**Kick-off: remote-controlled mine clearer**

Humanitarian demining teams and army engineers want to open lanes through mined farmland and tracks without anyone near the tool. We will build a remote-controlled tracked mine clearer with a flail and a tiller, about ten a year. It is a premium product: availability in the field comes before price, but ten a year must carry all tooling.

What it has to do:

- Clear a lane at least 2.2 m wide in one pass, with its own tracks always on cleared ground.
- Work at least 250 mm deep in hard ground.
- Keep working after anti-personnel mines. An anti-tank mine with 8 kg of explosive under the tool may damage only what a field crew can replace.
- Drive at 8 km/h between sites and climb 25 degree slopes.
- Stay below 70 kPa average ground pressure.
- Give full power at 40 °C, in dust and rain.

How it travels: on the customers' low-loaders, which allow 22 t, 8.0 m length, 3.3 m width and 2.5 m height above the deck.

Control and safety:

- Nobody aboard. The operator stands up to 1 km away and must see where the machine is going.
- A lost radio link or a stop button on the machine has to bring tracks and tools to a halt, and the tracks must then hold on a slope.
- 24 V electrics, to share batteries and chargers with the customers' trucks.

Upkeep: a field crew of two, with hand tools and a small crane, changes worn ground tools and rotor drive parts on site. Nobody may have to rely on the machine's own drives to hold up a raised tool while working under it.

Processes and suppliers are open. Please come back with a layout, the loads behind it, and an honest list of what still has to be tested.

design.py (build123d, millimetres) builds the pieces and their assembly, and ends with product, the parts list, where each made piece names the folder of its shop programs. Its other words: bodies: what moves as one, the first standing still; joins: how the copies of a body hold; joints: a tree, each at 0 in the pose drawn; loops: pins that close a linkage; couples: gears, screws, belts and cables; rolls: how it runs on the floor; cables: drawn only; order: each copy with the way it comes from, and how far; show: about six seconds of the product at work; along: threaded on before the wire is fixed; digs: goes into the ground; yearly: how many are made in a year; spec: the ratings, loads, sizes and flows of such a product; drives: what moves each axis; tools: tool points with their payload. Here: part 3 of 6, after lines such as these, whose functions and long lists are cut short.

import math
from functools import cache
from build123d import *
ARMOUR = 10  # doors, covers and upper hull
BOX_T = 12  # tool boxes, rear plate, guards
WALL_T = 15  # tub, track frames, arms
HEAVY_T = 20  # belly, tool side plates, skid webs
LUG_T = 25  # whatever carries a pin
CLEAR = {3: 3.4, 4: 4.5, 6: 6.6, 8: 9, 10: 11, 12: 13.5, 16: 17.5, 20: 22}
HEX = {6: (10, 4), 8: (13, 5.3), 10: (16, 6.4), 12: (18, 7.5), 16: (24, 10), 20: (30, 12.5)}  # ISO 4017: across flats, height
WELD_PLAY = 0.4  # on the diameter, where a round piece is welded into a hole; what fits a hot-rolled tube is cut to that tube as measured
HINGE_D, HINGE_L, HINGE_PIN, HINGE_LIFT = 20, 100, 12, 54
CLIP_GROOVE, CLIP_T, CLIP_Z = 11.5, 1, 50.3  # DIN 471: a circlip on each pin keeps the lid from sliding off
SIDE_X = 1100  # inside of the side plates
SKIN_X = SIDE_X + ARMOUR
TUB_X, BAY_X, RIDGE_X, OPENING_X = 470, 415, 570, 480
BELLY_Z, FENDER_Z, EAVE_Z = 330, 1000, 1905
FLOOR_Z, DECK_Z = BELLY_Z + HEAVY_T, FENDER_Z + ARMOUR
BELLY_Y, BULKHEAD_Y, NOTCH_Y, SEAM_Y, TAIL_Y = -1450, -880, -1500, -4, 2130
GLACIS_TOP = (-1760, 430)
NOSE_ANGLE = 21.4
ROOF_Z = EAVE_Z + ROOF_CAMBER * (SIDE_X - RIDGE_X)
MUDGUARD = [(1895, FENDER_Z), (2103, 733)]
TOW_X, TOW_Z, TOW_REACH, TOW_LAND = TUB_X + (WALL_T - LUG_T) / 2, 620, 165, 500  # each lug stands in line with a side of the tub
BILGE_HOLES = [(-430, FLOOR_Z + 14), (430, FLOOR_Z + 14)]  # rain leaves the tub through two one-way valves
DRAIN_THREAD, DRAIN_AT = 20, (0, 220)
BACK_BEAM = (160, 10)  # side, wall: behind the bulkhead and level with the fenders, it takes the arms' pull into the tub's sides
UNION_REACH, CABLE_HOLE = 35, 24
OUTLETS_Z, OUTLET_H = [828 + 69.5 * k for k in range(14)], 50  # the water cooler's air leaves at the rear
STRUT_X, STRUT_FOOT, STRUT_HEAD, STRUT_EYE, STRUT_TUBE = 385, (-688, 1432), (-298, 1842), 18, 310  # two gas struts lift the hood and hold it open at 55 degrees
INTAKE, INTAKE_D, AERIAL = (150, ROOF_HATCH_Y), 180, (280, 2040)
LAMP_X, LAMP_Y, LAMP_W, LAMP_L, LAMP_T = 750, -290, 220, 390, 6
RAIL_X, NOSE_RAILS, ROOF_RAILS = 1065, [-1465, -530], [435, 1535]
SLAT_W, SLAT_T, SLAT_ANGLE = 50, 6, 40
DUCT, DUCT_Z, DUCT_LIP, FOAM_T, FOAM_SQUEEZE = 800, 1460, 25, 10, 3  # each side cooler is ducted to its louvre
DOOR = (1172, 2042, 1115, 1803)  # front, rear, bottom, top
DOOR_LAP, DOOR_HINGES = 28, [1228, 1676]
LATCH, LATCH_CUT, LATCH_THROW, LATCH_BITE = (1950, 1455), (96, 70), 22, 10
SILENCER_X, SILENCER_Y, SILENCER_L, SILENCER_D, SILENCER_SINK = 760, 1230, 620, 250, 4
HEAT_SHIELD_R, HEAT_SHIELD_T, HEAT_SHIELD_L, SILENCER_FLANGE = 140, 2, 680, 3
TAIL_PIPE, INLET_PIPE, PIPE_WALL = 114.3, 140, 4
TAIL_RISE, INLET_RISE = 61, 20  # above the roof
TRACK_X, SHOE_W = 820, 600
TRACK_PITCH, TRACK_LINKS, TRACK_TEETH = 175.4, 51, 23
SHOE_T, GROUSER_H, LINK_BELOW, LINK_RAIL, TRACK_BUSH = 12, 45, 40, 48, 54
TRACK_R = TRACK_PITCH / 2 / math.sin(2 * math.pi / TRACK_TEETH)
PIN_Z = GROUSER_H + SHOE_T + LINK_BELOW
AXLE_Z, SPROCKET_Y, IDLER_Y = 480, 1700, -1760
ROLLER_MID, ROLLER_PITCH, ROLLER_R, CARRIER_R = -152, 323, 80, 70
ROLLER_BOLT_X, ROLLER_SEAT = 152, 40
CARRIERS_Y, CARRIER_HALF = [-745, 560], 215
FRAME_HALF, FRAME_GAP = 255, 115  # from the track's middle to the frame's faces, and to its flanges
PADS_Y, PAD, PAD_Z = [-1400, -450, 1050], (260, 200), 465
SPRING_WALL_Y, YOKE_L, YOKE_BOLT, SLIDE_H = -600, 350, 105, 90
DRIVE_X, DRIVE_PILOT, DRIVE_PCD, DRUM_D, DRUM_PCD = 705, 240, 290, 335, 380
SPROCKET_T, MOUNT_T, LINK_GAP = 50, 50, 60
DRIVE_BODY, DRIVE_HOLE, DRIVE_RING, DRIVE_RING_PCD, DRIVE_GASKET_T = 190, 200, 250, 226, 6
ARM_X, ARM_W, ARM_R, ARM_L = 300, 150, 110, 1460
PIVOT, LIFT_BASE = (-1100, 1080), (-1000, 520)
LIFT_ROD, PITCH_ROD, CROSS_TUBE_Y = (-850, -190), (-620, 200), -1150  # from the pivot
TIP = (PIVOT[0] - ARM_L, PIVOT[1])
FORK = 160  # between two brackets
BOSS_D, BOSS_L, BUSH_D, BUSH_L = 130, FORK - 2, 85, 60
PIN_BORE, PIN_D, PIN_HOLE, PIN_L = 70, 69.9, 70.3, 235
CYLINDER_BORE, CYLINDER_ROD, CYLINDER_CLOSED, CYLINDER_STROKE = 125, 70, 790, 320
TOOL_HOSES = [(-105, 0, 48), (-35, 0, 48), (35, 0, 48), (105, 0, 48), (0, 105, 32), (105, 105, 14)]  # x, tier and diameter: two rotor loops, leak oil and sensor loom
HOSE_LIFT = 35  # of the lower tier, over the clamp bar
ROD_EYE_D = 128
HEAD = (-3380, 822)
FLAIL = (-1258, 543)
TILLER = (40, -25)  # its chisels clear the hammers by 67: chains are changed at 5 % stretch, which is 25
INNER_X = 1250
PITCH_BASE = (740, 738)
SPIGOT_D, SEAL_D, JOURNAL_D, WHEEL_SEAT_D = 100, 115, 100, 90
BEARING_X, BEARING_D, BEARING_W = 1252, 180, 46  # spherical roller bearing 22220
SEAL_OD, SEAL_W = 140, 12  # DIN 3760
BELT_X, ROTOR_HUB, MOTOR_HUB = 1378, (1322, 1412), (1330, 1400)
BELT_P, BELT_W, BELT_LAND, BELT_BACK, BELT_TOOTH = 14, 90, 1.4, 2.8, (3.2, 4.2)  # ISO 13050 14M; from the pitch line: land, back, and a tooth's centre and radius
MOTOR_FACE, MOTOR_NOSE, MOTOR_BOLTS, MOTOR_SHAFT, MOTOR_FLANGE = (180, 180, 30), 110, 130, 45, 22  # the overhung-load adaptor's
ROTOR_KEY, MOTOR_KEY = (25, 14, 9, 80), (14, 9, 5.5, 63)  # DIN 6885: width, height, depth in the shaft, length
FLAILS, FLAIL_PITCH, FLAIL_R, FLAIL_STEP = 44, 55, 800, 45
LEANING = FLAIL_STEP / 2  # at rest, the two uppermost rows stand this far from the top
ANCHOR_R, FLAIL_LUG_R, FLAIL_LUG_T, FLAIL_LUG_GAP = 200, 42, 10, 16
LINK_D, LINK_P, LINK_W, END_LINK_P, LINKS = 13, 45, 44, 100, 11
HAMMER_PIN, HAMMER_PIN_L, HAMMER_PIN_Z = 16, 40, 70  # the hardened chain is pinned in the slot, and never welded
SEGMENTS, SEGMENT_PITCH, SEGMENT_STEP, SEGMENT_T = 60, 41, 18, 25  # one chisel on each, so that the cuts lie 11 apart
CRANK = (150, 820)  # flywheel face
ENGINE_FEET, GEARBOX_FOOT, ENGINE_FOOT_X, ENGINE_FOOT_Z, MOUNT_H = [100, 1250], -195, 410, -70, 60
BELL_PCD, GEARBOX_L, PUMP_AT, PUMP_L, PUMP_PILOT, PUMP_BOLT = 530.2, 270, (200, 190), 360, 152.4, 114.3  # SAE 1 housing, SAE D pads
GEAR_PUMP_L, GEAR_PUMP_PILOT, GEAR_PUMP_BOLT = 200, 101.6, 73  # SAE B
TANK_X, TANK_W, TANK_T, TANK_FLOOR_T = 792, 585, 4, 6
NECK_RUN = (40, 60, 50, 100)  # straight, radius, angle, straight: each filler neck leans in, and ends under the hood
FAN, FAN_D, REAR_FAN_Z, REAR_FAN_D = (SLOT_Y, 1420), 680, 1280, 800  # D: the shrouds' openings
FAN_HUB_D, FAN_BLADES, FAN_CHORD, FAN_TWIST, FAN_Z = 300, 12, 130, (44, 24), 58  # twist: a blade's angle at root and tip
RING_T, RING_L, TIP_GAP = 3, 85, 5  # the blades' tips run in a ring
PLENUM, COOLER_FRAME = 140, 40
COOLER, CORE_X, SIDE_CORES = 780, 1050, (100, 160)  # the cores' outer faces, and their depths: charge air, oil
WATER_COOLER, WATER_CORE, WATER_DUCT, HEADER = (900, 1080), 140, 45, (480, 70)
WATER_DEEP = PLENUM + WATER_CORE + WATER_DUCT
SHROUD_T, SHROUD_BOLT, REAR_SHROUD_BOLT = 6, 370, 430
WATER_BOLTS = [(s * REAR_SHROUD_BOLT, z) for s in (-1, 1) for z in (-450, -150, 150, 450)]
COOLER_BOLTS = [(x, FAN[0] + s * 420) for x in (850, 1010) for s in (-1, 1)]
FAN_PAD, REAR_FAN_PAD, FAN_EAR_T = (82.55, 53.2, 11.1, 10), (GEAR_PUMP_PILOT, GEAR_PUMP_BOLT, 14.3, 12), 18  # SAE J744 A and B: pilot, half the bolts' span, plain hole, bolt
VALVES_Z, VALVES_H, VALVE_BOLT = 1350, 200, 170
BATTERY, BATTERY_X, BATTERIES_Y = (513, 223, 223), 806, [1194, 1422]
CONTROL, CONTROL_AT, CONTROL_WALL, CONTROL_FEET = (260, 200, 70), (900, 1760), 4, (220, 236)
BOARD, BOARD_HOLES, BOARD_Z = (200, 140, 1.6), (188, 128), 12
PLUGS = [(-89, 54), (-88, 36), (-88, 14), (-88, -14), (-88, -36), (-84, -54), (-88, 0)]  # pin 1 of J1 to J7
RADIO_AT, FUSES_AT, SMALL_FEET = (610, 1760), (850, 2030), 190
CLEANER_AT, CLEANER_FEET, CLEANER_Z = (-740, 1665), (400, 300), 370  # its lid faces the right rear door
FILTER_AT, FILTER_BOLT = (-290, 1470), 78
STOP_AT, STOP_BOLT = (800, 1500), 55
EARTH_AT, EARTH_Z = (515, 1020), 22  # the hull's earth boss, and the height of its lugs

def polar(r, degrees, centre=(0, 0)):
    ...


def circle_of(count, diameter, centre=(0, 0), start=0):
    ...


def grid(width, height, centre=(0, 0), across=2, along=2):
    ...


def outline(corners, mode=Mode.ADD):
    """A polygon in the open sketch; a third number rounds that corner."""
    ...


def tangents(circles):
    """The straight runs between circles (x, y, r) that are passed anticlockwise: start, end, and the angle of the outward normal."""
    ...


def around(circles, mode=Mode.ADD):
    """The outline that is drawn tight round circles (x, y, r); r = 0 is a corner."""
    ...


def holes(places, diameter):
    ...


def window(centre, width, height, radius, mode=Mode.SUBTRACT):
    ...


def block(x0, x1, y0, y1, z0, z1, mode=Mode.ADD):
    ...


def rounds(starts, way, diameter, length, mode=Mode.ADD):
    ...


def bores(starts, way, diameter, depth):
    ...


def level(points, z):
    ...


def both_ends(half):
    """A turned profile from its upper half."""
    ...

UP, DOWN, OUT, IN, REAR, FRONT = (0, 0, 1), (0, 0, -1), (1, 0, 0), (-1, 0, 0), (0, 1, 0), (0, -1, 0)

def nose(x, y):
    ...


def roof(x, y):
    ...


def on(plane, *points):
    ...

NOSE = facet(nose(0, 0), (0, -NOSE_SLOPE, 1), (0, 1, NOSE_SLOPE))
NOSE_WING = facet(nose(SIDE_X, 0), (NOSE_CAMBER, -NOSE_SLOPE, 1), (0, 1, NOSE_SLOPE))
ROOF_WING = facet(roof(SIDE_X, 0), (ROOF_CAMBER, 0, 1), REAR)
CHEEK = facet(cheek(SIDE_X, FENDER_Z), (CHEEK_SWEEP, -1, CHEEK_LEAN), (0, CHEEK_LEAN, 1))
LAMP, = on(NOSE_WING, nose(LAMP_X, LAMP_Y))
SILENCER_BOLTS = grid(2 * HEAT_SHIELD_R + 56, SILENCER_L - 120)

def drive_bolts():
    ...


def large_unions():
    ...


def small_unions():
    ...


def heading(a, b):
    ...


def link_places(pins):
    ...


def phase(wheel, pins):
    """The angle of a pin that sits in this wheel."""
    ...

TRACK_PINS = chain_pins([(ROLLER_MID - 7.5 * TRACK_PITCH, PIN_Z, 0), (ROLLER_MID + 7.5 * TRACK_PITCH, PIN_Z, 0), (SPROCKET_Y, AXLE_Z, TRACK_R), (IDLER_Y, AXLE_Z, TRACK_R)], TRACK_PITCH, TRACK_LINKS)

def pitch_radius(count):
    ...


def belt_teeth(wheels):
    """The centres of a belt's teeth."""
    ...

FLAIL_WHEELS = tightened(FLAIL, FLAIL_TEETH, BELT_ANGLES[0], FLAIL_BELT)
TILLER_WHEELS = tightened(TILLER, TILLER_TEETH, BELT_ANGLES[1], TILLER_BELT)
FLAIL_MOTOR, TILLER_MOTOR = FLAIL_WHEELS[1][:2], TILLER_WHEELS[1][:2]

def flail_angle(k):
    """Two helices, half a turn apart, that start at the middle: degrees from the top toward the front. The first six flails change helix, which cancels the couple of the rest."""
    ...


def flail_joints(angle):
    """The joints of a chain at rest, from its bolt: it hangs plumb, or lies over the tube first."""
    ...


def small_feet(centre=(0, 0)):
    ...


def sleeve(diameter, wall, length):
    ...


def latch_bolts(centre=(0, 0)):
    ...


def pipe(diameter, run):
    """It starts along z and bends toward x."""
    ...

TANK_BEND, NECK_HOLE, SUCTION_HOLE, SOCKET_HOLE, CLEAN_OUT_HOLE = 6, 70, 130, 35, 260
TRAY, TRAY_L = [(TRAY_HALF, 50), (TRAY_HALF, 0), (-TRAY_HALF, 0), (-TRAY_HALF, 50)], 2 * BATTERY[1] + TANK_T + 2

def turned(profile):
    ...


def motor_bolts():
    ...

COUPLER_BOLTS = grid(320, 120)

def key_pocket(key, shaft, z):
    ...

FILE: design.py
def hinge_half(with_pin):
    """It is welded along the land on its +x side."""
    r, pin, groove, end = HINGE_D / 2, HINGE_PIN / 2, CLIP_GROOVE / 2, HINGE_L / 2 * (-1 if with_pin else 1)
    tip = [(pin, CLIP_Z - 0.05), (groove, CLIP_Z - 0.05), (groove, CLIP_Z + CLIP_T + 0.05), (pin, CLIP_Z + CLIP_T + 0.05), (pin, HINGE_LIFT - 1), (pin - 1, HINGE_LIFT)]
    inside = [(pin, 0), *tip, (0, HINGE_LIFT), (0, end)] if with_pin else [(pin + 0.1, 0), (pin + 0.1, end)]
    with BuildPart() as half:
        add(turned([(r - 2, end), (r, 0.92 * end), (r, 0), *inside]))
        block(r - 3, r, -4, 4, 0.04 * end, 0.8 * end)
    return half.part


def make_hinge_clip():
    """Sprung into its groove; the gap lies on -y."""
    inner, lug, band, gap = CLIP_GROOVE / 2, 3.3, 1.8, 3.3
    with BuildPart() as ring:
        with BuildSketch():
            with Locations((0, 0.2 * band)):
                Circle(inner + 0.8 * band)
            with Locations((-gap, -0.6 * inner), (gap, -0.6 * inner)):
                Rectangle(gap, inner + lug, align=(Align.CENTER, Align.MAX))
            Circle(inner + lug, mode=Mode.INTERSECT)
            Circle(inner, mode=Mode.SUBTRACT)
            Rectangle(gap, inner + 2 * lug, align=(Align.CENTER, Align.MAX), mode=Mode.SUBTRACT)
            holes([(-gap, -6.5), (gap, -6.5)], 1.7)
        extrude(amount=CLIP_T)
    return ring.part


def rubber_mount(diameter, height, thread, stud):
    """A stud below, a tapped hole above."""
    with BuildPart() as mount:
        rounds([(0, 0, 0)], UP, diameter, height)
        rounds([(0, 0, 0)], DOWN, thread, stud)
        bores([(0, 0, height)], DOWN, thread, 1.5 * thread)
    return mount.part


def grommet(hole, depth):
    """It is pushed into its hole, down from z = 0."""
    r = hole / 2
    return turned([(r - 4, -depth), (r - 0.5, -depth), (r + 0.2, 1 - depth), (r + 0.2, 0), (r + 5, 0), (r + 5, 3), (r - 4, 3)])


def make_bilge_valve():
    """A grommet with a flat rubber bill, which opens outward only."""
    with BuildPart() as valve:
        add(grommet(CABLE_HOLE, BOX_T))
        with BuildSketch(Plane.XZ):
            outline([(-9, 3), (9, 3), (1.5, 28), (-1.5, 28)])
        extrude(amount=10, both=True)
    return valve.part


def union(size):
    """Its round body is welded into the bulkhead, which ends on z = 0; it has a nipple on either side."""
    body, thread, length, bore = size
    half = WALL_T / 2 + UNION_REACH
    profile = both_ends([(body / 2, half - length), (thread / 2, half - length), (thread / 2, half), (bore / 2, half)])
    return turned([(r, z - WALL_T / 2) for r, z in profile])


def make_earth_boss():
    with BuildPart() as boss:
        add(turned([(0, 0), (17, 0), (17, EARTH_Z - 8), (12, EARTH_Z - 8), (12, EARTH_Z + 8), (0, EARTH_Z + 8)]))
        with BuildSketch(Plane.XY.offset(EARTH_Z + 8)):
            RegularPolygon(HEX[12][0] / 2, 6, major_radius=False)
        extrude(amount=HEX[12][1])
    return boss.part


def make_drain_plug():
    with BuildPart() as plug:
        add(turned([(0, -14), (DRAIN_THREAD / 2, -14), (DRAIN_THREAD / 2, 0), (12.5, 0), (12.5, 4), (0, 4)]))
        with BuildSketch(Plane.XY.offset(4)):
            RegularPolygon(5, 6, major_radius=False)
        extrude(amount=-7.5, mode=Mode.SUBTRACT)
    return plug.part


STRUT_L, EYE_T = math.dist(STRUT_FOOT, STRUT_HEAD), 15


def strut_end(diameter, length):
    """An eye about z, and the rod or tube that runs from it along x."""
    with BuildPart() as end:
        rounds([(0, 0, -EYE_T / 2)], UP, 22, EYE_T)
        rounds([(8, 0, 0)], OUT, 12, 72)
        rounds([(80, 0, 0)], OUT, diameter, length - 80)
        bores([(0, 0, -EYE_T / 2)], UP, 10.1, EYE_T)
    return end.part


def make_strut_rod():
    return strut_end(14, STRUT_L - 100)


def make_strut_tube():
    with BuildPart() as tube:
        add(strut_end(28, STRUT_TUBE + 40))
        bores([(85, 0, 0)], OUT, 14.1, STRUT_TUBE)
    return tube.part


def make_strut_screw():
    """Its shoulder stands on z = 0."""
    with BuildPart() as screw:
        add(turned([(0, -13), (4, -13), (4, 0), (5, 0), (5, 16), (8, 16), (8, 23), (0, 23)]))
        with BuildSketch(Plane.XY.offset(23)):
            RegularPolygon(2.5, 6, major_radius=False)
        extrude(amount=-4.2, mode=Mode.SUBTRACT)
    return screw.part


def make_hose_clamp():
    """It stands on its weld plate, y = 0."""
    with BuildPart() as clamp:
        with BuildSketch():
            outline([(-145, 0), (145, 0), (145, 172, 10), (-32, 172, 10), (-32, 72), (-145, 72, 10)])
            for x, tier, diameter in TOOL_HOSES:
                holes([(x, HOSE_LIFT + tier)], diameter + 1)
        extrude(amount=22, both=True)
    return clamp.part


def make_door_buffer():
    return turned([(0, -10), (4, -10), (4, 0), (20, 0), (14, 22, 6), (0, 22)])


def make_latch_pan():
    w, h = LATCH_CUT
    with BuildPart() as pan:
        with BuildSketch():
            RectangleRounded(w + 34, h + 32, 8)
            holes(latch_bolts(), CLEAR[6])
        extrude(amount=3)
        with BuildSketch():
            RectangleRounded(w - 8, h - 2, 6)
        extrude(amount=-17)
        block(-33, 44, -16, 16, -36, -17)
        block(-38, 38, -26, 26, -15, 3, Mode.SUBTRACT)
        block(-5, 38, -24, 24, -2, 2)  # the paddle
        block(-30, w, -12.2, 12.2, -32.2, -20.6, Mode.SUBTRACT)
    return pan.part


def make_latch_pawl():
    """Its bevel is wider than its bite, so that the door shuts when it is pushed."""
    tip = DOOR[1] - DOOR_LAP - LATCH[0] + LATCH_BITE
    with BuildPart() as pawl:
        with BuildSketch(Plane.XZ):
            outline([(-30 + LATCH_THROW, -32), (tip - LATCH_BITE - 2, -32), (tip, -21.8), (tip, -20.8), (-30 + LATCH_THROW, -20.8)])
        extrude(amount=12, both=True)
    return pawl.part


def make_bearing_inner():
    return turned([(JOURNAL_D / 2, 0), (60, 0), (60, 3), (77.9, 3), (77.9, BEARING_W - 3), (60, BEARING_W - 3), (60, BEARING_W), (JOURNAL_D / 2, BEARING_W)])


def make_bearing_outer():
    return turned([(72, 0), (BEARING_D / 2, 0), (BEARING_D / 2, BEARING_W), (72, BEARING_W), (72, BEARING_W - 2.9), (78, BEARING_W - 2.9), (78, 2.9), (72, 2.9)])


def make_shaft_seal():
    r, out = SEAL_D / 2, SEAL_OD / 2
    return turned([(r + 2.5, 0), (out, 0), (out, SEAL_W), (out - 3, SEAL_W), (out - 3, 3), (r + 4, 3), (r + 4, SEAL_W - 1), (r + 2.5, SEAL_W - 1), (r, 8.5), (r + 2.5, 3)])


def toothed_belt(wheels):
    with BuildPart() as belt:
        with BuildSketch():
            around([(x, y, r + BELT_BACK) for x, y, r in wheels])
            around([(x, y, r - BELT_LAND) for x, y, r in wheels], Mode.SUBTRACT)
            with Locations(*belt_teeth(wheels)):
                Circle(BELT_TOOTH[1])
        extrude(amount=BELT_W / 2, both=True)
    return belt.part


def pulley(count, bore, bush, hub, key, flange=0):
    """With its slit taper bush. z = 0 is the belt's middle; a groove and the keyway lie on +x."""
    tip, half, (back, face) = pitch_radius(count) - BELT_LAND - 0.05, BELT_W / 2 + 1, (x - BELT_X for x in hub)
    rim, keyway = tip - 18, bore / 2 - key[2] + key[1] + 0.3
    with BuildPart() as wheel:
        with BuildSketch():
            Circle(tip)
            holes(circle_of(count, 2 * (pitch_radius(count) - BELT_TOOTH[0])), 2 * BELT_TOOTH[1] + 0.6)
            Circle(rim, mode=Mode.SUBTRACT)
        extrude(amount=half, both=True)
        if flange:
            with Locations((0, 0, half), (0, 0, -half - 3)):
                add(sleeve(2 * (tip + flange), tip + flange - rim, 3))
        rounds([(0, 0, -10)], UP, 2 * rim, 20)
        rounds([(0, 0, back)], UP, min(2 * rim, 1.4 * bush), face - back)
        bores([(0, 0, back)], UP, bore, face - back)
        block(0, keyway, -key[0] / 2, key[0] / 2, back, face, Mode.SUBTRACT)
        block(-bush / 2, 0, -1, 1, back, face, Mode.SUBTRACT)
        bores(level(circle_of(2, bush, start=90), face), DOWN, 8, 6)  # the sockets of the bush's screws
    return wheel.part

@cache
def chain_link(pitch):
    """Along x, flat in the xy plane."""
    r = (LINK_W - LINK_D) / 2
    half = (pitch + LINK_D) / 2 - r
    with BuildPart() as link:
        with BuildSketch(Plane.YZ.offset(half)) as wire:
            with Locations((r, 0)):
                RegularPolygon(LINK_D / 2, 12, major_radius=False, rotation=15)  # round wire
        revolve(wire.sketch, Axis((half, 0, 0), DOWN), 180)
        extrude(wire.sketch, 2 * half, IN)
        add(link.part, rotation=(0, 0, 180))
    return link.part.solid()


def flail_chain(angle):
    """Its bolt lies along z at the origin; a long end link clears the lugs."""
    joints = flail_joints(angle)
    places = link_places(joints)[:-1]
    first = chain_link(END_LINK_P).moved(places[0] * Pos(END_LINK_P / 2 - 8.2 - math.dist(*joints[:2]) / 2, 0))
    return Part([first] + [chain_link(LINK_P).moved(place * Rot(90 * (k % 2), 0, 0)) for k, place in enumerate(places) if k])


def make_track():
    """Sealed chain with single-grouser shoes, closed round sprocket and idler."""
    half, back = TRACK_PITCH / 2, -LINK_BELOW - SHOE_T
    with BuildPart() as link:
        with BuildSketch():
            outline([(-half + 2, -LINK_BELOW), (-half + 2, back), (34, back), (39, -PIN_Z), (51, -PIN_Z), (56, back), (half - 2, back), (half - 2, -LINK_BELOW)])
        extrude(amount=SHOE_W / 2, both=True)
        for s in (-1, 1):
            for end, near, far in ((-1, LINK_GAP / 2, 72), (1, 73, 95)):
                with BuildSketch(Plane.XY.offset(s * (near + far) / 2)):
                    outline([(-end * 40, -LINK_BELOW - 1), (end * 45, -LINK_BELOW - 1), (end * (half + 38), -30, 25), (end * (half + 38), 30, 25), (end * half, LINK_RAIL), (-end * 40, LINK_RAIL)])
                extrude(amount=(far - near) / 2, both=True)
            block(-40, 40, -LINK_BELOW, LINK_RAIL, s * 71, s * 74)
        rounds([(-half, 0, -LINK_GAP / 2)], UP, TRACK_BUSH, LINK_GAP)
        with BuildSketch(Plane.XZ.offset(-back)):
            with Locations(*grid(60, 145, (-20, 0))):
                RegularPolygon(14, 6)
        extrude(amount=12)
    return Part([link.part.solid().moved(place) for place in link_places(TRACK_PINS)])


def make_roller_shell():
    return turned(both_ends([(65, 42), (ROLLER_R, 46), (ROLLER_R, 98), (96, 102), (96, 112), (25.1, 112)]))


def make_roller_axle():
    """Shaft and two end collars; y points up."""
    with BuildPart() as axle:
        rounds([(0, 0, -150)], UP, 50, 300)
        for s in (-1, 1):
            block(-65, 65, 15, ROLLER_SEAT, s * 113, s * 180)
            with BuildSketch(Plane.XY.offset(s * 146.5)):
                outline([(-29, 20), (-29, -36, 20), (29, -36, 20), (29, 20)])
            extrude(amount=33.5, both=True)
        bores([(x, 15, z) for x in (-45, 45) for z in (-ROLLER_BOLT_X, ROLLER_BOLT_X)], REAR, CLEAR[16], 25)
    return axle.part


def make_carrier_shell():
    return turned(both_ends([(58, 42), (CARRIER_R, 46), (CARRIER_R, 98), (84, 102), (84, 112), (50, 116), (45, 150), (22.6, 150)]))


def make_carrier_axle():
    return turned(both_ends([(22.5, 151), (32, 151), (32, CARRIER_HALF), (8, CARRIER_HALF), (8, CARRIER_HALF - 35), (0, CARRIER_HALF - 35)]))


def make_idler_wheel():
    tread = math.sqrt(TRACK_R ** 2 - (TRACK_PITCH / 2) ** 2) - LINK_RAIL - 0.05
    return turned(both_ends([(tread + 24, SPROCKET_T / 2), (tread, LINK_GAP / 2 - 1), (tread, 95), (tread - 25, 95), (tread - 45, 40), (90, 40), (75, 98), (35.1, 98)]))


def make_idler_yoke():
    with BuildPart() as yoke:
        rounds([(0, 0, -110)], UP, 70, 220)
        for s in (-1, 1):
            block(-110, 110, -SLIDE_H, SLIDE_H - 2, s * 118, s * (FRAME_HALF - WALL_T - 1.5))
            block(-60, YOKE_L, -50, 50, s * 99, s * 140)
        block(YOKE_L - 40, YOKE_L, -75, 75, -140, 140)
        bores([(YOKE_L, 0, s * YOKE_BOLT) for s in (-1, 1)], IN, 16, 35)
    return yoke.part


TENSIONER_L = SPRING_WALL_Y - IDLER_Y - YOKE_L


def make_track_tensioner():
    with BuildPart() as unit:
        block(-130, 130, -75, 75, 0, 20)
        block(-130, 130, -75, 75, TENSIONER_L - 25, TENSIONER_L)
        rounds([(0, 0, 20)], UP, 95, TENSIONER_L - 45)
        rounds([(0, 0, 110 + 52 * k) for k in range(9)], UP, 165, 34)  # the recoil spring
        rounds([(0, 0, TENSIONER_L - 140)], OUT, 20, 80)  # the grease valves
        rounds([(0, 0, TENSIONER_L - 140)], IN, 20, 80)
        bores([(s * YOKE_BOLT, 0, 0) for s in (-1, 1)], UP, CLEAR[16], 20)
        bores([(s * YOKE_BOLT, 0, TENSIONER_L) for s in (-1, 1)], DOWN, 16, 25)
    return unit.part


DRUM_FLANGE_Z, DRUM_L = TRACK_X - SPROCKET_T / 2 - DRIVE_X, 340


def make_drive_motor():
    with BuildPart() as motor:
        add(turned([(0, -270), (DRIVE_BODY / 2 - 10, -270), (DRIVE_BODY / 2, -260), (DRIVE_BODY / 2, -LUG_T), (DRIVE_PILOT / 2, -LUG_T), (DRIVE_PILOT / 2, 0), (165, 0), (165, 30), (100, 30), (100, 200), (0, 200)]))
        rounds([(0, s * 45, -270) for s in (-1, 1)], DOWN, 50, 15)
        bores(level(drive_bolts(), 0), UP, 16, 30)
    return motor.part


def make_drive_drum():
    r, z = DRUM_D / 2, DRUM_FLANGE_Z
    with BuildPart() as drum:
        add(turned([(100.1, 31), (r, 31), (r, z - 30), (210, z - 30), (210, z), (r, z), (r, DRUM_L - 15), (r - 15, DRUM_L), (95, DRUM_L), (90, DRUM_L - 10), (45, DRUM_L - 10), (40, DRUM_L), (0, DRUM_L), (0, 201), (100.1, 201)]))
        rounds(level(circle_of(12, 260), DRUM_L), UP, 20, 8)
        bores(level(circle_of(12, DRUM_PCD), z), DOWN, 16, 30)
    return drum.part


def cylinder_barrel(floats):
    end = CYLINDER_CLOSED - 100
    with BuildPart() as barrel:
        rounds([(0, 0, -BOSS_L / 2)], UP, ROD_EYE_D, BOSS_L)
        rounds([(45, 0, 0)], OUT, CYLINDER_BORE + 20, end - 45)
        block(190, 290, -112, -60, -45, 45)  # load-holding valves, ports and the stroke sensor's plug
        if floats:
            rounds([(290, -92, 0)], OUT, 36, 60)  # the coil of the throttled valve that bypasses them
        bores([(0, 0, -BOSS_L / 2)], UP, PIN_BORE, BOSS_L)
        bores([(95, 0, 0)], OUT, CYLINDER_BORE, CYLINDER_STROKE + 160)
        bores([(95, 0, 0)], OUT, CYLINDER_ROD + 0.1, end)
    return barrel.part


def make_cylinder_rod():
    with BuildPart() as rod:
        rounds([(0, 0, 1 - ARM_W / 2)], UP, ROD_EYE_D, ARM_W - 2)
        rounds([(-45, 0, 0)], IN, CYLINDER_ROD, CYLINDER_CLOSED - 140)
        rounds([(95 - CYLINDER_CLOSED, 0, 0)], OUT, CYLINDER_BORE - 0.1, 160)
        bores([(0, 0, -ARM_W / 2)], UP, PIN_BORE, ARM_W)
    return rod.part


MOTOR_SHOULDER, MOTOR_END = MOTOR_HUB[0] - INNER_X, MOTOR_HUB[1] - 2 - INNER_X
MOTOR_KEY_Z, FLAIL_MOTOR_L, TILLER_MOTOR_L = MOTOR_END - 34, 280, 360


def motor_case(length):
    with BuildPart() as case:
        with BuildSketch():
            RectangleRounded(*MOTOR_FACE)
            holes(motor_bolts(), 16)
        extrude(amount=-MOTOR_FLANGE)
        add(turned([(0, -length), (70, -length), (85, -length + 20), (85, -MOTOR_FLANGE - 20), (75, -MOTOR_FLANGE), (MOTOR_NOSE / 2, -MOTOR_FLANGE), (MOTOR_NOSE / 2, 2 * HEAVY_T), (48, MOTOR_SHOULDER - 6), (30.1, MOTOR_SHOULDER - 6), (30.1, -40), (0, -40)]))
        bores([(0, 0, -40)], UP, 60.2, 60)
        rounds([(s * 35, 0, -length) for s in (-1, 1)], DOWN, 48, 15)
    return case.part


def make_motor_shaft():
    r = MOTOR_SHAFT / 2 - 0.02
    with BuildPart() as shaft:
        add(turned([(0, -39.9), (30, -39.9), (30, MOTOR_SHOULDER), (r, MOTOR_SHOULDER), (r, MOTOR_END), (8, MOTOR_END), (8, MOTOR_END - 36), (0, MOTOR_END - 36)]))
        extrude(key_pocket(MOTOR_KEY, MOTOR_SHAFT, MOTOR_KEY_Z), MOTOR_KEY[1], mode=Mode.SUBTRACT)
    return shaft.part


COUPLER_PORTS = [(-x, 40 if tier else -35) for x, tier, _ in TOOL_HOSES]


def make_coupling_block():
    with BuildPart() as plate:
        block(-180, 180, -84, 84, 0, 20)
        block(-132, 132, -66, 66, -60, 0)
        rounds(level(COUPLER_PORTS, 20), UP, 56, 50)
        bores(level(COUPLER_BOLTS, 0), UP, CLEAR[12], 20)
    return plate.part


# ---- Power pack and electrics

ENGINE_FOOT_HOLES, GEARBOX_FOOT_HOLES = ([(s * ENGINE_FOOT_X, y) for s in (1, -1) for y in feet] for feet in (ENGINE_FEET, [GEARBOX_FOOT]))
FOOT_REACH = ENGINE_FOOT_X + 40
BELL_BOLTS = [(x, 0, z) for x, z in circle_of(12, BELL_PCD, start=15)]  # SAE J617 No. 1
PUMPS = grid(2 * PUMP_AT[0], 2 * PUMP_AT[1])
ELBOW, AIR_IN, BOOST_OUT, BOOST_IN, BOOST_D = (310, 250, 590), (-160, 950, 900), (460, 820, 660), (-220, 200, 600), 100
TURBO_WAY, TURBO_NECK = Vector(OUT).rotate(Axis.Y, -51), 130
TURBO_OUT = tuple(Vector(ELBOW) + TURBO_WAY * TURBO_NECK)
PUMP_BOLTS, DUCT_D = [(-PUMP_BOLT, 0), (PUMP_BOLT, 0)], 180


def make_engine():
    """The crank lies along y, from the flywheel housing's face."""
    with BuildPart() as engine:
        rounds([(0, 0, 0)], REAR, 560, 120)
        block(-230, 230, 120, 1400, -150, 520)
        block(-190, 190, 220, 1350, -390, -150)  # sump
        block(-170, 170, 140, 1380, 520, 700)  # head
        for k in range(3):
            block(-140, 140, 160 + 410 * k, 540 + 410 * k, 700, 800)  # rocker covers
        block(-260, 260, 1400, 1450, -150, 600)  # timing gears
        rounds([(0, 1450, 0)], REAR, 380, 70)  # damper
        rounds([(205, 200, 600)], REAR, 100, 1120)  # exhaust manifold
        rounds([(310, 560, 620), (310, 760, 620)], REAR, 230, 120)  # turbocharger
        rounds([(310, 680, 620)], REAR, 110, 80)
        rounds([(ELBOW[0], ELBOW[1] - 75, ELBOW[2])], REAR, 140, 635 - ELBOW[1])  # exhaust elbow
        rounds([ELBOW], TURBO_WAY, 130, TURBO_NECK)
        rounds([(310, 880, 620)], REAR, 160, 150)  # intake duct
        rounds([(310, AIR_IN[1], 620)], UP, DUCT_D + 10, AIR_IN[2] - 520)
        rounds([AIR_IN], OUT, DUCT_D, 310 - AIR_IN[0])
        rounds([BOOST_OUT], IN, BOOST_D, BOOST_OUT[0] - 310)  # to the charge-air cooler
        block(-275, -165, BOOST_IN[1], 1320, 540, 660)  # inlet manifold
        rounds([(-280, y, 150) for y in (980, 1120, 1260)], UP, 120, 300)  # filters, behind the right rear door
        rounds([(300, 1130, 260)], REAR, 170, 230)  # alternator
        rounds([(280, 260, 60)], REAR, 125, 330)  # starter
        block(-275, -230, 550, 850, 200, 450)  # engine controller
        for y in ENGINE_FEET:
            block(-FOOT_REACH, FOOT_REACH, y - 60, y + 60, ENGINE_FOOT_Z, ENGINE_FOOT_Z + 25)
            block(-350, 350, y - 12, y + 12, ENGINE_FOOT_Z + 25, 30)
        bores(level(ENGINE_FOOT_HOLES, ENGINE_FOOT_Z), UP, CLEAR[16], 25)
        bores(BELL_BOLTS, REAR, 10, 30)
        bores([(0, 0, 0)], REAR, 511.2, 8)
    return engine.part


def pump_pads():
    return [(x + u, -GEARBOX_L, z + v) for x, z in PUMPS for u, v in PUMP_BOLTS]


def make_splitter_gearbox():
    with BuildPart() as box:
        rounds([(0, -20, 0)], REAR, 560, 20)
        rounds([(0, 0, 0)], REAR, 511, 6)
        rounds([(0, -100, 0)], REAR, 440, 80)  # the coupling's bell
        with BuildSketch(Plane.XZ.offset(100)):
            RectangleRounded(700, 680, 150)
        extrude(amount=GEARBOX_L - 100)
        block(-FOOT_REACH, FOOT_REACH, GEARBOX_FOOT - 60, GEARBOX_FOOT + 60, ENGINE_FOOT_Z, ENGINE_FOOT_Z + 25)  # its own feet carry it and the pumps
        bores(level(GEARBOX_FOOT_HOLES, ENGINE_FOOT_Z), UP, CLEAR[16], 25)
        bores(BELL_BOLTS, FRONT, CLEAR[10], 20)
        bores([(x, -GEARBOX_L, z) for x, z in PUMPS], REAR, PUMP_PILOT + 0.1, 14)
        bores(pump_pads(), REAR, 20, 35)
    return box.part


def pump(length, body, bolt, pilot, thread):
    """It stands on its flange, z = 0."""
    with BuildPart() as unit:
        with BuildSketch():
            around([(-bolt, 0, 22), (0, -1, pilot / 2 + 10), (bolt, 0, 22), (0, 1, pilot / 2 + 10)])
            holes([(-bolt, 0), (bolt, 0)], CLEAR[thread])
        extrude(amount=20)
        rounds([(0, 0, 0)], DOWN, pilot, 12)
        with BuildSketch(Plane.XY.offset(20)):
            RectangleRounded(*body, 25)
        extrude(amount=length - 20)
    return unit.part


def make_piston_pump():
    with BuildPart() as unit:
        add(pump(PUMP_L, (180, 230), PUMP_BOLT, PUMP_PILOT, 20))
        block(-50, 50, 115, 150, 120, 240)  # proportional control
        rounds([(80, 68, 130)], OUT, 80, 115)  # its charge pump's filter
        bores([(0, 0, PUMP_L)], DOWN, GEAR_PUMP_PILOT + 0.1, 14)  # through drive
        bores([(s * GEAR_PUMP_BOLT, 0, PUMP_L) for s in (-1, 1)], DOWN, 12, 25)
    return unit.part


def make_gear_pump():
    return pump(GEAR_PUMP_L, (110, 140), GEAR_PUMP_BOLT, GEAR_PUMP_PILOT, 12)


def finned(size, deep):
    """A core of this depth behind a plenum that is open toward z = 0; y points up."""
    (w, h), rows = size, int((size[1] - 100) / 84)
    with BuildPart() as core:
        block(-w / 2, w / 2, -h / 2, h / 2, 0, PLENUM + deep)
        block(COOLER_FRAME - w / 2, w / 2 - COOLER_FRAME, COOLER_FRAME - h / 2, h / 2 - COOLER_FRAME, 0, PLENUM, Mode.SUBTRACT)
        for k in range(-rows, rows + 1):
            block(COOLER_FRAME - w / 2, w / 2 - COOLER_FRAME, 42 * k - 16, 42 * k + 16, PLENUM, PLENUM + deep, Mode.SUBTRACT)
    return core.part


DUCT_END, DUCT_AT = SIDE_X - FOAM_T + FOAM_SQUEEZE, (0, DUCT_Z - FAN[1])


def duct_frame(length):
    with BuildPart() as frame:
        with BuildSketch():
            window(DUCT_AT, DUCT + 2 * DUCT_LIP, DUCT + 2 * DUCT_LIP, 10, Mode.ADD)
            window(DUCT_AT, DUCT, DUCT, 10)
        extrude(amount=length)
    return frame.part


def side_cooler(core):
    """It stands on two feet, and its duct ends near the side plate."""
    half, foot, deep = COOLER / 2, DECK_Z - FAN[1], PLENUM + core
    with BuildPart() as pack:
        add(finned((COOLER, COOLER), core))
        with BuildSketch(Plane.XY.offset(deep - 4)):
            window(DUCT_AT, DUCT + 2 * DUCT_LIP, DUCT + 2 * DUCT_LIP, 10, Mode.ADD)
            Rectangle(COOLER - 2 * COOLER_FRAME, COOLER - 2 * COOLER_FRAME, mode=Mode.SUBTRACT)
        extrude(amount=4)
        with Locations((0, 0, deep)):
            add(duct_frame(DUCT_END - CORE_X))
        for s in (-1, 1):
            block(s * (half - 80), s * (half + 55), foot, foot + 20, 20, deep - 10)
        bores([(y - FAN[0], foot, x - CORE_X + deep) for x, y in COOLER_BOLTS], REAR, CLEAR[10], 20)
        bores(level(grid(2 * SHROUD_BOLT, 2 * SHROUD_BOLT), 0), UP, 12, 25)
    return pack.part


def make_water_cooler():
    """Its duct is bolted to the rear plate, and its header tank is filled through the roof."""
    (w, h), frame, deep = WATER_COOLER, 2 * COOLER_FRAME, PLENUM + WATER_CORE
    with BuildPart() as pack:
        add(finned(WATER_COOLER, WATER_CORE))
        with BuildSketch(Plane.XY.offset(deep)):
            Rectangle(w, h)
            Rectangle(w - frame, h - frame, mode=Mode.SUBTRACT)
        extrude(amount=WATER_DUCT)
        block(-HEADER[0] / 2, HEADER[0] / 2, h / 2, h / 2 + HEADER[1], 0, deep)
        rounds([(120, h / 2 + HEADER[1], 50)], REAR, 65, 22)
        bores(level(WATER_BOLTS, WATER_DEEP), DOWN, 12, 25)
        bores(level(grid(2 * REAR_SHROUD_BOLT, 2 * REAR_SHROUD_BOLT), 0), UP, 12, 25)
    return pack.part


def fan_motor(pad, body):
    (pilot, bolt, hole, _), (width, height, length) = pad, body
    with BuildPart() as motor:
        with BuildSketch():
            around([(-bolt, 0, 18), (0, -1, pilot / 2 + 9), (bolt, 0, 18), (0, 1, pilot / 2 + 9)])
            holes(circle_of(2, 2 * bolt), hole)
        extrude(amount=-FAN_EAR_T)
        rounds([(0, 0, 0)], UP, pilot, SHROUD_T)
        block(-width / 2, width / 2, -height / 2, height / 2, -length, -FAN_EAR_T)
        bores([(0, 0, SHROUD_T)], DOWN, 22.1, 50)
    return motor.part


FAN_HUB_Z, FAN_HUB_BOLTS = 36, circle_of(3, 52)


def make_fan_shaft():
    with BuildPart() as shaft:
        add(turned([(0, -43.9), (11, -43.9), (11, 18), (36, 18), (36, FAN_HUB_Z), (0, FAN_HUB_Z)]))
        bores(level(FAN_HUB_BOLTS, FAN_HUB_Z), DOWN, 8, 18)
    return shaft.part


def fan(opening):
    """Twisted blades on a drum; their aerofoil is drawn flat"""
    hub, tip, low, high = FAN_HUB_D / 2, opening / 2 - TIP_GAP, FAN_Z - 49, FAN_Z + 49
    with BuildPart() as blade:
        for radius, angle in zip((hub - 12, tip + 1), FAN_TWIST):
            with BuildSketch(Plane((radius, 0, FAN_Z), REAR, OUT)):
                Rectangle(FAN_CHORD, 6, rotation=angle)
        loft(ruled=True)
        rounds([(0, 0, 0)], UP, 2 * tip, high, Mode.INTERSECT)
    with BuildPart() as wheel:
        rounds([(0, 0, low)], UP, FAN_HUB_D, high - low)
        with PolarLocations(0, FAN_BLADES):
            add(blade.part)
        bores([(0, 0, FAN_HUB_Z)], DOWN, FAN_HUB_D - 16, FAN_HUB_Z)
        bores([(0, 0, FAN_HUB_Z + 6)], UP, FAN_HUB_D - 16, high)
        bores(level(FAN_HUB_BOLTS, FAN_HUB_Z), UP, CLEAR[8], 6)
    return wheel.part


GUARD_WIRE = 4


def fan_guard(opening, pad, corner):
    """Rings on four arms with eyes; round wire"""
    with BuildPart() as guard:
        with BuildSketch():
            for r in range(opening // 2 + 10, round(pad[1]) + 37, -14):
                Circle(r)
                Circle(r - 3, mode=Mode.SUBTRACT)
            reach = corner * math.sqrt(2)
            with PolarLocations(reach, 4, 45):
                Circle(14)
                Rectangle(reach - pad[1] - 36, 8, align=(Align.MAX, Align.CENTER))
                Circle(CLEAR[12] / 2, mode=Mode.SUBTRACT)
        extrude(amount=-GUARD_WIRE)
    return guard.part


def make_valve_block():
    half = VALVES_H / 2
    with BuildPart() as valves:
        block(-190, 190, -65, 65, 0, 20)
        block(-150, 150, -half, half, 0, 130)
        rounds([(x, half, 75) for x in (-110, -55, 0, 55, 110)], REAR, 45, 70)  # solenoids
        rounds([(x, -half, 75) for x in (-110, -55, 0, 55, 110)], FRONT, 45, 40)
        bores(level(grid(2 * VALVE_BOLT, 90), 0), UP, CLEAR[12], 20)
        bores([(-150, 0, 85)], OUT, 33, 22)
    return valves.part


def make_accumulator():
    return turned([(0, -20), (16.5, -20), (16.5, 0), (25, 0), (25, 50), (62, 55, 40), (62, 225, 50), (0, 225)])


def make_return_filter():
    """It hangs from its head, which is bolted to the bulkhead at z = 0."""
    with BuildPart() as unit:
        block(-FILTER_BOLT - 16, FILTER_BOLT + 16, -25, 25, 0, 10)
        block(-55, 55, -65, 70, 10, 160)
        rounds([(0, -65, 88)], FRONT, 140, 270)
        bores(level(circle_of(2, 2 * FILTER_BOLT), 0), UP, CLEAR[12], 10)
    return unit.part


CLEANER_IN, CLEANER_OUT = (-40, 0, 715), (185, -220, CLEANER_Z)


def make_air_cleaner():
    """It lies along x, and its element is drawn out toward -x."""
    with BuildPart() as cleaner:
        rounds([(-300, 0, CLEANER_Z)], OUT, 380, 580)
        rounds([(-330, 0, CLEANER_Z)], OUT, 396, 60)  # lid
        rounds([CLEANER_OUT], REAR, DUCT_D, 70)
        rounds([(-160, 0, CLEANER_Z + 150)], UP, DUCT_D + 10, CLEANER_IN[2] - CLEANER_Z - 50)
        rounds([CLEANER_IN], IN, DUCT_D, CLEANER_IN[0] + 160)
        for s in (-1, 1):
            block(s * 170, s * 230, -175, 175, 0, 10)
            block(s * 190, s * 210, -110, 110, 10, CLEANER_Z - 120)
        bores(level(grid(*CLEANER_FEET), 0), UP, CLEAR[10], 10)
    return cleaner.part


def make_intake_cap():
    with BuildPart() as cap:
        add(turned([(0, -40), (INTAKE_D / 2 - 1, -40), (INTAKE_D / 2 - 1, 0), (140, 0), (140, 6), (100, 6), (100, 20), (110, 20), (105, 48, 25), (0, 55)]))
        bores(level(circle_of(3, 250), 0), UP, CLEAR[8], 6)
    return cap.part


def make_silencer():
    """Its flanges lie on the roof, z = 0."""
    ports = [(0, -SILENCER_L / 2, INLET_RISE), (0, SILENCER_L / 2, TAIL_RISE)]
    wall = 6  # two skins with a mat between them
    with BuildPart() as can:
        rounds([(0, -SILENCER_L / 2, -SILENCER_SINK)], REAR, SILENCER_D, SILENCER_L)
        block(-HEAT_SHIELD_R - 48, HEAT_SHIELD_R + 48, -SILENCER_L / 2, SILENCER_L / 2, 0, SILENCER_FLANGE)
        rounds([(0, wall - SILENCER_L / 2, -SILENCER_SINK)], REAR, SILENCER_D - 2 * wall, SILENCER_L - 2 * wall, Mode.SUBTRACT)
        bores(ports[:1], REAR, INLET_PIPE - 2 * PIPE_WALL, wall)
        bores(ports[1:], FRONT, TAIL_PIPE - 2 * PIPE_WALL, wall)
        bores(level(SILENCER_BOLTS, 0), UP, CLEAR[10], SILENCER_FLANGE)
    return can.part


NECK_R = (NECK_HOLE - WELD_PLAY) / 2


def make_filler_cap():
    """Its neck bends toward +x."""
    first, radius, angle, last = NECK_RUN
    x, z = polar(last, 90 - angle, polar(radius, 180 - angle, (radius, first)))
    with BuildPart() as filler:
        add(turned([(NECK_R - PIPE_WALL, -60), (NECK_R, -60), (NECK_R, 0), (48, 0), (48, 8), (NECK_R - PIPE_WALL, 8)]))
        add(pipe(2 * NECK_R, NECK_RUN))
        with Locations(Pos(x, 0, z) * Rot(0, angle, 0)):
            add(turned([(0, 0), (52, 0), (52, 25, 8), (0, 25)]))
    return filler.part


def tank_fitting(hole):
    r = (hole - WELD_PLAY) / 2
    return turned([(hole / 2 - 10, -15), (r, -15), (r, 0), (hole / 2 + 5, 0), (hole / 2 + 5, 18), (hole / 2 - 10, 18)])


SOCKET_R = (SOCKET_HOLE - WELD_PLAY) / 2


def make_drain_cock():
    with BuildPart() as cock:
        add(turned([(0, -TANK_T), (SOCKET_R, -TANK_T), (SOCKET_R, 0), (21, 0), (21, 45), (11, 45), (11, 60), (0, 60)]))
        block(-6, 70, 20, 28, 18, 34)  # lever
    return cock.part


def make_tank_sender():
    return turned([(0, -480), (8, -480), (8, -15), (SOCKET_R, -15), (SOCKET_R, 0), (26, 0), (26, 30), (0, 30)])


def make_clean_out_cover():
    r = (CLEAN_OUT_HOLE - WELD_PLAY) / 2
    with BuildPart() as unit:
        add(turned([(r - 25, -18), (r, -18), (r, 0), (r + 8, 0), (r + 8, 3), (r - 2, 3), (r - 2, 8), (0, 8), (0, 3), (r - 25, 3)]))
        with BuildSketch(Plane.XY.offset(8)):
            with PolarLocations(r - 14, 6):
                RegularPolygon(HEX[8][0] / 2, 6, major_radius=False)
        extrude(amount=HEX[8][1])
    return unit.part


def make_lamp():
    """Lamp and camera in one case; it stands on the nose and looks level."""
    with BuildPart() as lamp:
        block(-80, 80, -35, 35, 0, 20)
        with Locations(Pos(0, -8, 48) * Rot(-NOSE_ANGLE, 0, 0)):
            Box(170, 60, 66)
        rounds([Pos(0, -8, 48).position + Vector(s * 42, -30, 0).rotate(Axis.X, -NOSE_ANGLE) for s in (-1, 1)], Vector(FRONT).rotate(Axis.X, -NOSE_ANGLE), 56, 10)
        bores([(s * 55, 0, 0) for s in (-1, 1)], UP, 8, 16)
    return lamp.part


def make_battery():
    w, d, h = BATTERY
    with BuildPart() as battery:
        block(-w / 2, w / 2, -d / 2, d / 2, 0, h)
        rounds([(-w / 2 + 45, s * 65, h) for s in (-1, 1)], UP, 18, 20)
    return battery.part


LID_SCREWS = grid(CONTROL[0] - 16, CONTROL[1] - 16)
GLAND_ROW, FAN_GLAND_Z, GLAND_M20, GLAND_M12 = 42, 20, (24, 15), (16, 7)  # heights; EN 62444 cable glands: across, bore
GLANDS = [(y, GLAND_ROW, *GLAND_M20) for y in (70, 42, 14, -14, -42, -70)] + [(PLUGS[6][1], FAN_GLAND_Z, *GLAND_M12)]  # J1 to J7: each gland seals on one loom


def make_control_box():
    w, d, h = CONTROL
    with BuildPart() as box:
        with BuildSketch():
            RectangleRounded(w, d, 8)
        extrude(amount=h)
        block(CONTROL_WALL - w / 2, w / 2 - CONTROL_WALL, CONTROL_WALL - d / 2, d / 2 - CONTROL_WALL, CONTROL_WALL, h, Mode.SUBTRACT)
        rounds(level(LID_SCREWS, 0), UP, 14, h)
        rounds(level(grid(*BOARD_HOLES), 0), UP, 7, BOARD_Z)
        for x, y in grid(*CONTROL_FEET):
            block(x - 15, x + 15, math.copysign(d / 2 - 1, y), y + math.copysign(14, y), 0, 5)
        for y, z, body, bore in GLANDS:
            rounds([(-w / 2, y, z)], IN, body, 22)
            bores([(CONTROL_WALL - w / 2, y, z)], IN, bore, 30)
        bores(level(grid(*CONTROL_FEET), 0), UP, CLEAR[8], 5)
        bores(level(LID_SCREWS, h), DOWN, 4, 16)
        bores(level(grid(*BOARD_HOLES), BOARD_Z), DOWN, 3, 9)
    return box.part


def make_control_lid():
    with BuildPart() as lid:
        with BuildSketch():
            RectangleRounded(*CONTROL[:2], 8)
            holes(LID_SCREWS, CLEAR[4])
        extrude(amount=5)
    return lid.part


def footed_box(width, height, knob=0):
    with BuildPart() as box:
        block(-width / 2, width / 2, -75, 75, 0, height)
        block(-20, 20, -SMALL_FEET / 2 - 15, SMALL_FEET / 2 + 15, 0, 5)
        if knob:
            rounds([(0, 30, height)], UP, knob, 25)
        bores(level(small_feet(), 0), UP, CLEAR[8], 5)
    return box.part


def make_stop_box():
    with BuildPart() as box:
        block(-38, 38, -38, 38, 0, 60)
        block(-15, 15, -STOP_BOLT - 12, STOP_BOLT + 12, 0, 5)
        bores([(0, s * STOP_BOLT, 0) for s in (-1, 1)], UP, CLEAR[8], 5)
        bores([(0, 0, 60)], DOWN, 22.1, 15)
    return box.part


def make_rear_camera():
    """Its lens is tilted toward the ground."""
    with BuildPart() as camera:
        block(-35, 35, -35, 35, 0, 50)
        block(-15, 15, -STOP_BOLT - 12, STOP_BOLT + 12, 0, 5)
        rounds([(0, 0, 35)], (0, -0.4, 1), 44, 25)
        bores([(0, s * STOP_BOLT, 0) for s in (-1, 1)], UP, CLEAR[8], 5)
    return camera.part


def make_stop_button():
    return turned([(0, 45), (11, 45), (11, 75), (20, 75), (20, 92, 8), (0, 94)])


def make_aerial():
    return turned([(0, -12), (5, -12), (5, 0), (38, 0), (38, 25), (28, 40), (24, 165, 20), (0, 165)])


# ---- Where the copies stand. Pairs list the left side first.

def flank(x, y=0, z=0):
    """A piece's x points to the rear, its y up and its z to the left."""
    return Location(Plane((x, y, z), REAR, OUT))


def tool(x, u=0, v=0):
    return flank(x, HEAD[0] + u, HEAD[1] + v)


def arm(x, y=0, z=0):
    return flank(x, PIVOT[0] + y, PIVOT[1] + z)


def facing(way, x, y, z):
    """Upright, with a piece's z to the front or the rear."""
    return Location(Plane((x, y, z), OUT if way == FRONT else IN, way))


def across(a, b, x=0, origin=(0, 0)):
    """A strip from a to b in the side view, with its metal to the left."""
    return Location(Plane((x, origin[0] + a[0], origin[1] + a[1]), (0, b[0] - a[0], b[1] - a[1]), (0, a[1] - b[1], b[0] - a[0])))


def spin(degrees):
    return Rot(0, 0, degrees)


def pair(places, even="x", about=0):
    """The places and their mirror images. even: the piece is symmetric in its "x" or "y", or is a plate of this thickness, turned over."""
    def image(v, shift=0):
        return Vector(shift - v.X, v.Y, v.Z)
    images = []
    for plane in map(Plane, places):
        if even in ("x", "y"):
            images.append(Plane(image(plane.origin, 2 * about), image(plane.x_dir) * (1 if even == "y" else -1), image(plane.z_dir)))
        else:
            images.append(Plane(image(plane.origin + plane.z_dir * even, 2 * about), image(plane.x_dir), -image(plane.z_dir)))
    return list(places) + [Location(plane) for plane in images]


def four(places, even="x", about=TRACK_X):
    return pair(pair(places, even, about), even)


def heads(places, points, z):
    return [place * Pos(x, y, z) for place in places for x, y in points]


def under(places, points, z=0):
    return [place * Rot(180, 0, 0) for place in heads(places, points, z)]


def hang(name, places, base, lid):
    """The two halves of each hinge, with their lands turned toward the base and the lid."""
    at[name], at[name + " socket"] = (pair([place * spin(angle) for place in places], "y") for angle in (base, lid))


def cover_hinges(name, x, shape, run, distances, way):
    """Hinges and straps along a straight edge of a cover."""
    start, _, normal = tangents(shape)[run]
    edges = [tool(x) * Location(polar(d, normal + 90, start), normal + 90) for d in distances]
    hang(name + " hinge", [e * Pos(0, -HINGE_D / 2, HINGE_D / 2) * Rot(0, 90 * way, 0) for e in edges], 90 - 90 * way, 90)
    at[name + " strap"] = pair([e * Pos(15 * way, 0, ARMOUR) for e in edges])


def station(k):
    return (k - (FLAILS - 1) / 2) * FLAIL_PITCH


def anchor(k, offset=0):
    return tool(station(k) + offset, *polar(ANCHOR_R, 90 + flail_angle(k), FLAIL))


def hammer_place(k):
    """Its pin lies in the end of the last link."""
    *_, above, last = flail_joints(flail_angle(k))
    down, reach = heading(above, last), math.dist(above, last) / 2 + (LINK_P - HAMMER_PIN) / 2 - 0.2
    return anchor(k) * Location(Plane(polar(reach + HAMMER_PIN_Z, down, above), polar(1, down + 90), polar(-1, down)))


def segment(k):
    """The middle of a chisel. Three spirals start from the middle; those of the right half lie half a turn on, which balances the rotor."""
    angle = 120 * (k % 3) + SEGMENT_STEP * int(abs(k // 3 - (SEGMENTS / 3 - 1) / 2)) + 180 * (k < SEGMENTS / 2) - 7
    return tool((k - (SEGMENTS - 1) / 2) * SEGMENT_PITCH, *TILLER) * spin(angle)


def beside_chisel(k, start, thickness):
    """A plate that lies from start, measured from a chisel's middle toward the nearer end of the rotor."""
    return segment(k) * Pos(Z=start if k >= RIGHT_CHISELS else -start - thickness)


def drape(k):
    return int(abs(flail_angle(k)) == LEANING)


CHAINS, RIGHT_CHISELS = ["Flail chain", "Flail chain leaning"], SEGMENTS // 2 - 1
ORIGIN, NOSE_TOP, WING_TOP, ROOF_TOP = Location(), Location(NOSE) * Pos(Z=ARMOUR), Location(NOSE_WING) * Pos(Z=ARMOUR), Location(ROOF_WING) * Pos(Z=ARMOUR)
SKIN, DECK, FRAME_FACE = flank(SKIN_X), Pos(Z=DECK_Z), flank(TRACK_X + FRAME_HALF)

ROTORS, MOTORS = ([(axis, phase(axis, belt_teeth(wheels))) for axis, wheels in zip(axes, (FLAIL_WHEELS, TILLER_WHEELS))] for axes in ((FLAIL, TILLER), (FLAIL_MOTOR, TILLER_MOTOR)))
LIFT_ENDS = [LIFT_BASE, (PIVOT[0] + LIFT_ROD[0], PIVOT[1] + LIFT_ROD[1])]
PITCH_ENDS = [(HEAD[0] + PITCH_BASE[0], HEAD[1] + PITCH_BASE[1]), (PIVOT[0] + PITCH_ROD[0], PIVOT[1] + PITCH_ROD[1])]
PINS = [(PIVOT, -90, FORK), (LIFT_BASE, 90, FORK), (LIFT_ENDS[1], 90, ARM_W), (PITCH_ENDS[1], -90, ARM_W), (TIP, 90, FORK), (PITCH_ENDS[0], -90, FORK)]
FORK_X = [ARM_X - FORK / 2 - LUG_T, ARM_X + FORK / 2]
DRIVE = flank(DRIVE_X, SPROCKET_Y, AXLE_Z)
DRUM = DRIVE * spin(phase((SPROCKET_Y, AXLE_Z), TRACK_PINS))
ENGINE, MOUNT_Z = Pos(0, *CRANK), CRANK[1] + ENGINE_FOOT_Z - MOUNT_H
at = {}


def rotors(x):
    return pair([tool(x, *axis) * spin(angle) for axis, angle in ROTORS], "y")


def motors(x):
    return pair([tool(x, *axis) * spin(angle) for axis, angle in MOTORS], "y")


# Hull
at["Belly plate"] = [Pos(Z=BELLY_Z)]
at["Glacis"] = [across((BELLY_Y, FLOOR_Z), GLACIS_TOP)]
at["Tub side"] = pair([flank(TUB_X)], WALL_T)
TUB_FRAMES = [facing(FRONT, 0, y + HEAVY_T / 2, 0) for y in PADS_Y]
at["Tub frame"], at["Rear tub frame"] = TUB_FRAMES[:2], TUB_FRAMES[2:]
at["Bulkhead"] = [facing(FRONT, 0, BULKHEAD_Y + WALL_T, 0)]
at["Back beam"] = [flank(0, BULKHEAD_Y + WALL_T + BACK_BEAM[0] / 2, FENDER_Z - BACK_BEAM[0] / 2)]
at["Large union"], at["Small union"] = ([facing(REAR, x, BULKHEAD_Y + WALL_T, z) for x, z in places] for places in (large_unions(), small_unions()))
at["Rear plate"] = [facing(FRONT, 0, TAIL_Y + BOX_T, 0)]
at["Rear slat"] = [Pos(0, TAIL_Y, z + OUTLET_H / 2 + 6) * spin(-90) * Rot(0, SLAT_ANGLE, 0) for z in OUTLETS_Z]
at["Tow lug"] = pair([flank(TOW_X, TAIL_Y + BOX_T, TOW_Z)], LUG_T)
at["Bilge valve"] = [facing(REAR, x, TAIL_Y + BOX_T, z) for x, z in BILGE_HOLES]
at["Pivot bracket"] = pair([flank(x) for x in FORK_X], LUG_T)
at["Engine bed"] = pair([Pos(ENGINE_FOOT_X, CRANK[0] + y, MOUNT_Z - LUG_T) for y in (GEARBOX_FOOT, *ENGINE_FEET)], "y")
at["Front fender"] = pair([Pos(Z=FENDER_Z)], ARMOUR)
at["Left fender"], at["Right fender"] = ([place] for place in at["Front fender"])
at["Mudguard"] = pair([across(polar(8, heading(*MUDGUARD), MUDGUARD[0]), MUDGUARD[1], (SIDE_X + TUB_X + WALL_T) / 2)], "y")
at["Bay wall"] = pair([flank(BAY_X)], ARMOUR)
at["Front side"] = at["Rear side"] = pair([flank(SIDE_X)], ARMOUR)
at["Cheek"] = pair([Location(CHEEK)], ARMOUR)
at["Nose plate"] = [Location(NOSE)]
at["Nose wing"] = pair([Location(NOSE_WING)], ARMOUR)
at["Roof plate"] = [Pos(Z=ROOF_Z)]
at["Left roof wing"], at["Right roof wing"] = ([place] for place in pair([Location(ROOF_WING)], ARMOUR))
at["Lamp cheek"] = pair([WING_TOP * flank(LAMP[0] + x, LAMP[1]) for x in (-LAMP_W / 2, LAMP_W / 2 - LAMP_T)], LAMP_T)
at["Lamp roof"] = pair([WING_TOP * across(polar(LAMP_L - 3, 180 - NOSE_ANGLE, (LAMP_L, 0)), (LAMP_L, 0), LAMP[0], (LAMP[1], 0))], "y")
at["Handrail"] = pair([WING_TOP * Pos(*on(NOSE_WING, nose(RAIL_X, y))[0]) * spin(90) for y in NOSE_RAILS] + [ROOF_TOP * Pos(*on(ROOF_WING, roof(RAIL_X, y))[0]) * spin(90) for y in ROOF_RAILS])
at["Battery tray"] = [facing(FRONT, BATTERY_X, sum(BATTERIES_Y) / 2, DECK_Z)]
at["Battery stop"] = [at["Battery tray"][0] * Pos(0, y, z) * spin(90) for y, z in ((0, TRAY_L / 2), (0, -TRAY_L / 2 - TANK_T), (TANK_T, -TANK_T / 2))]
at["Earth boss"] = [Pos(*EARTH_AT, DECK_Z)]
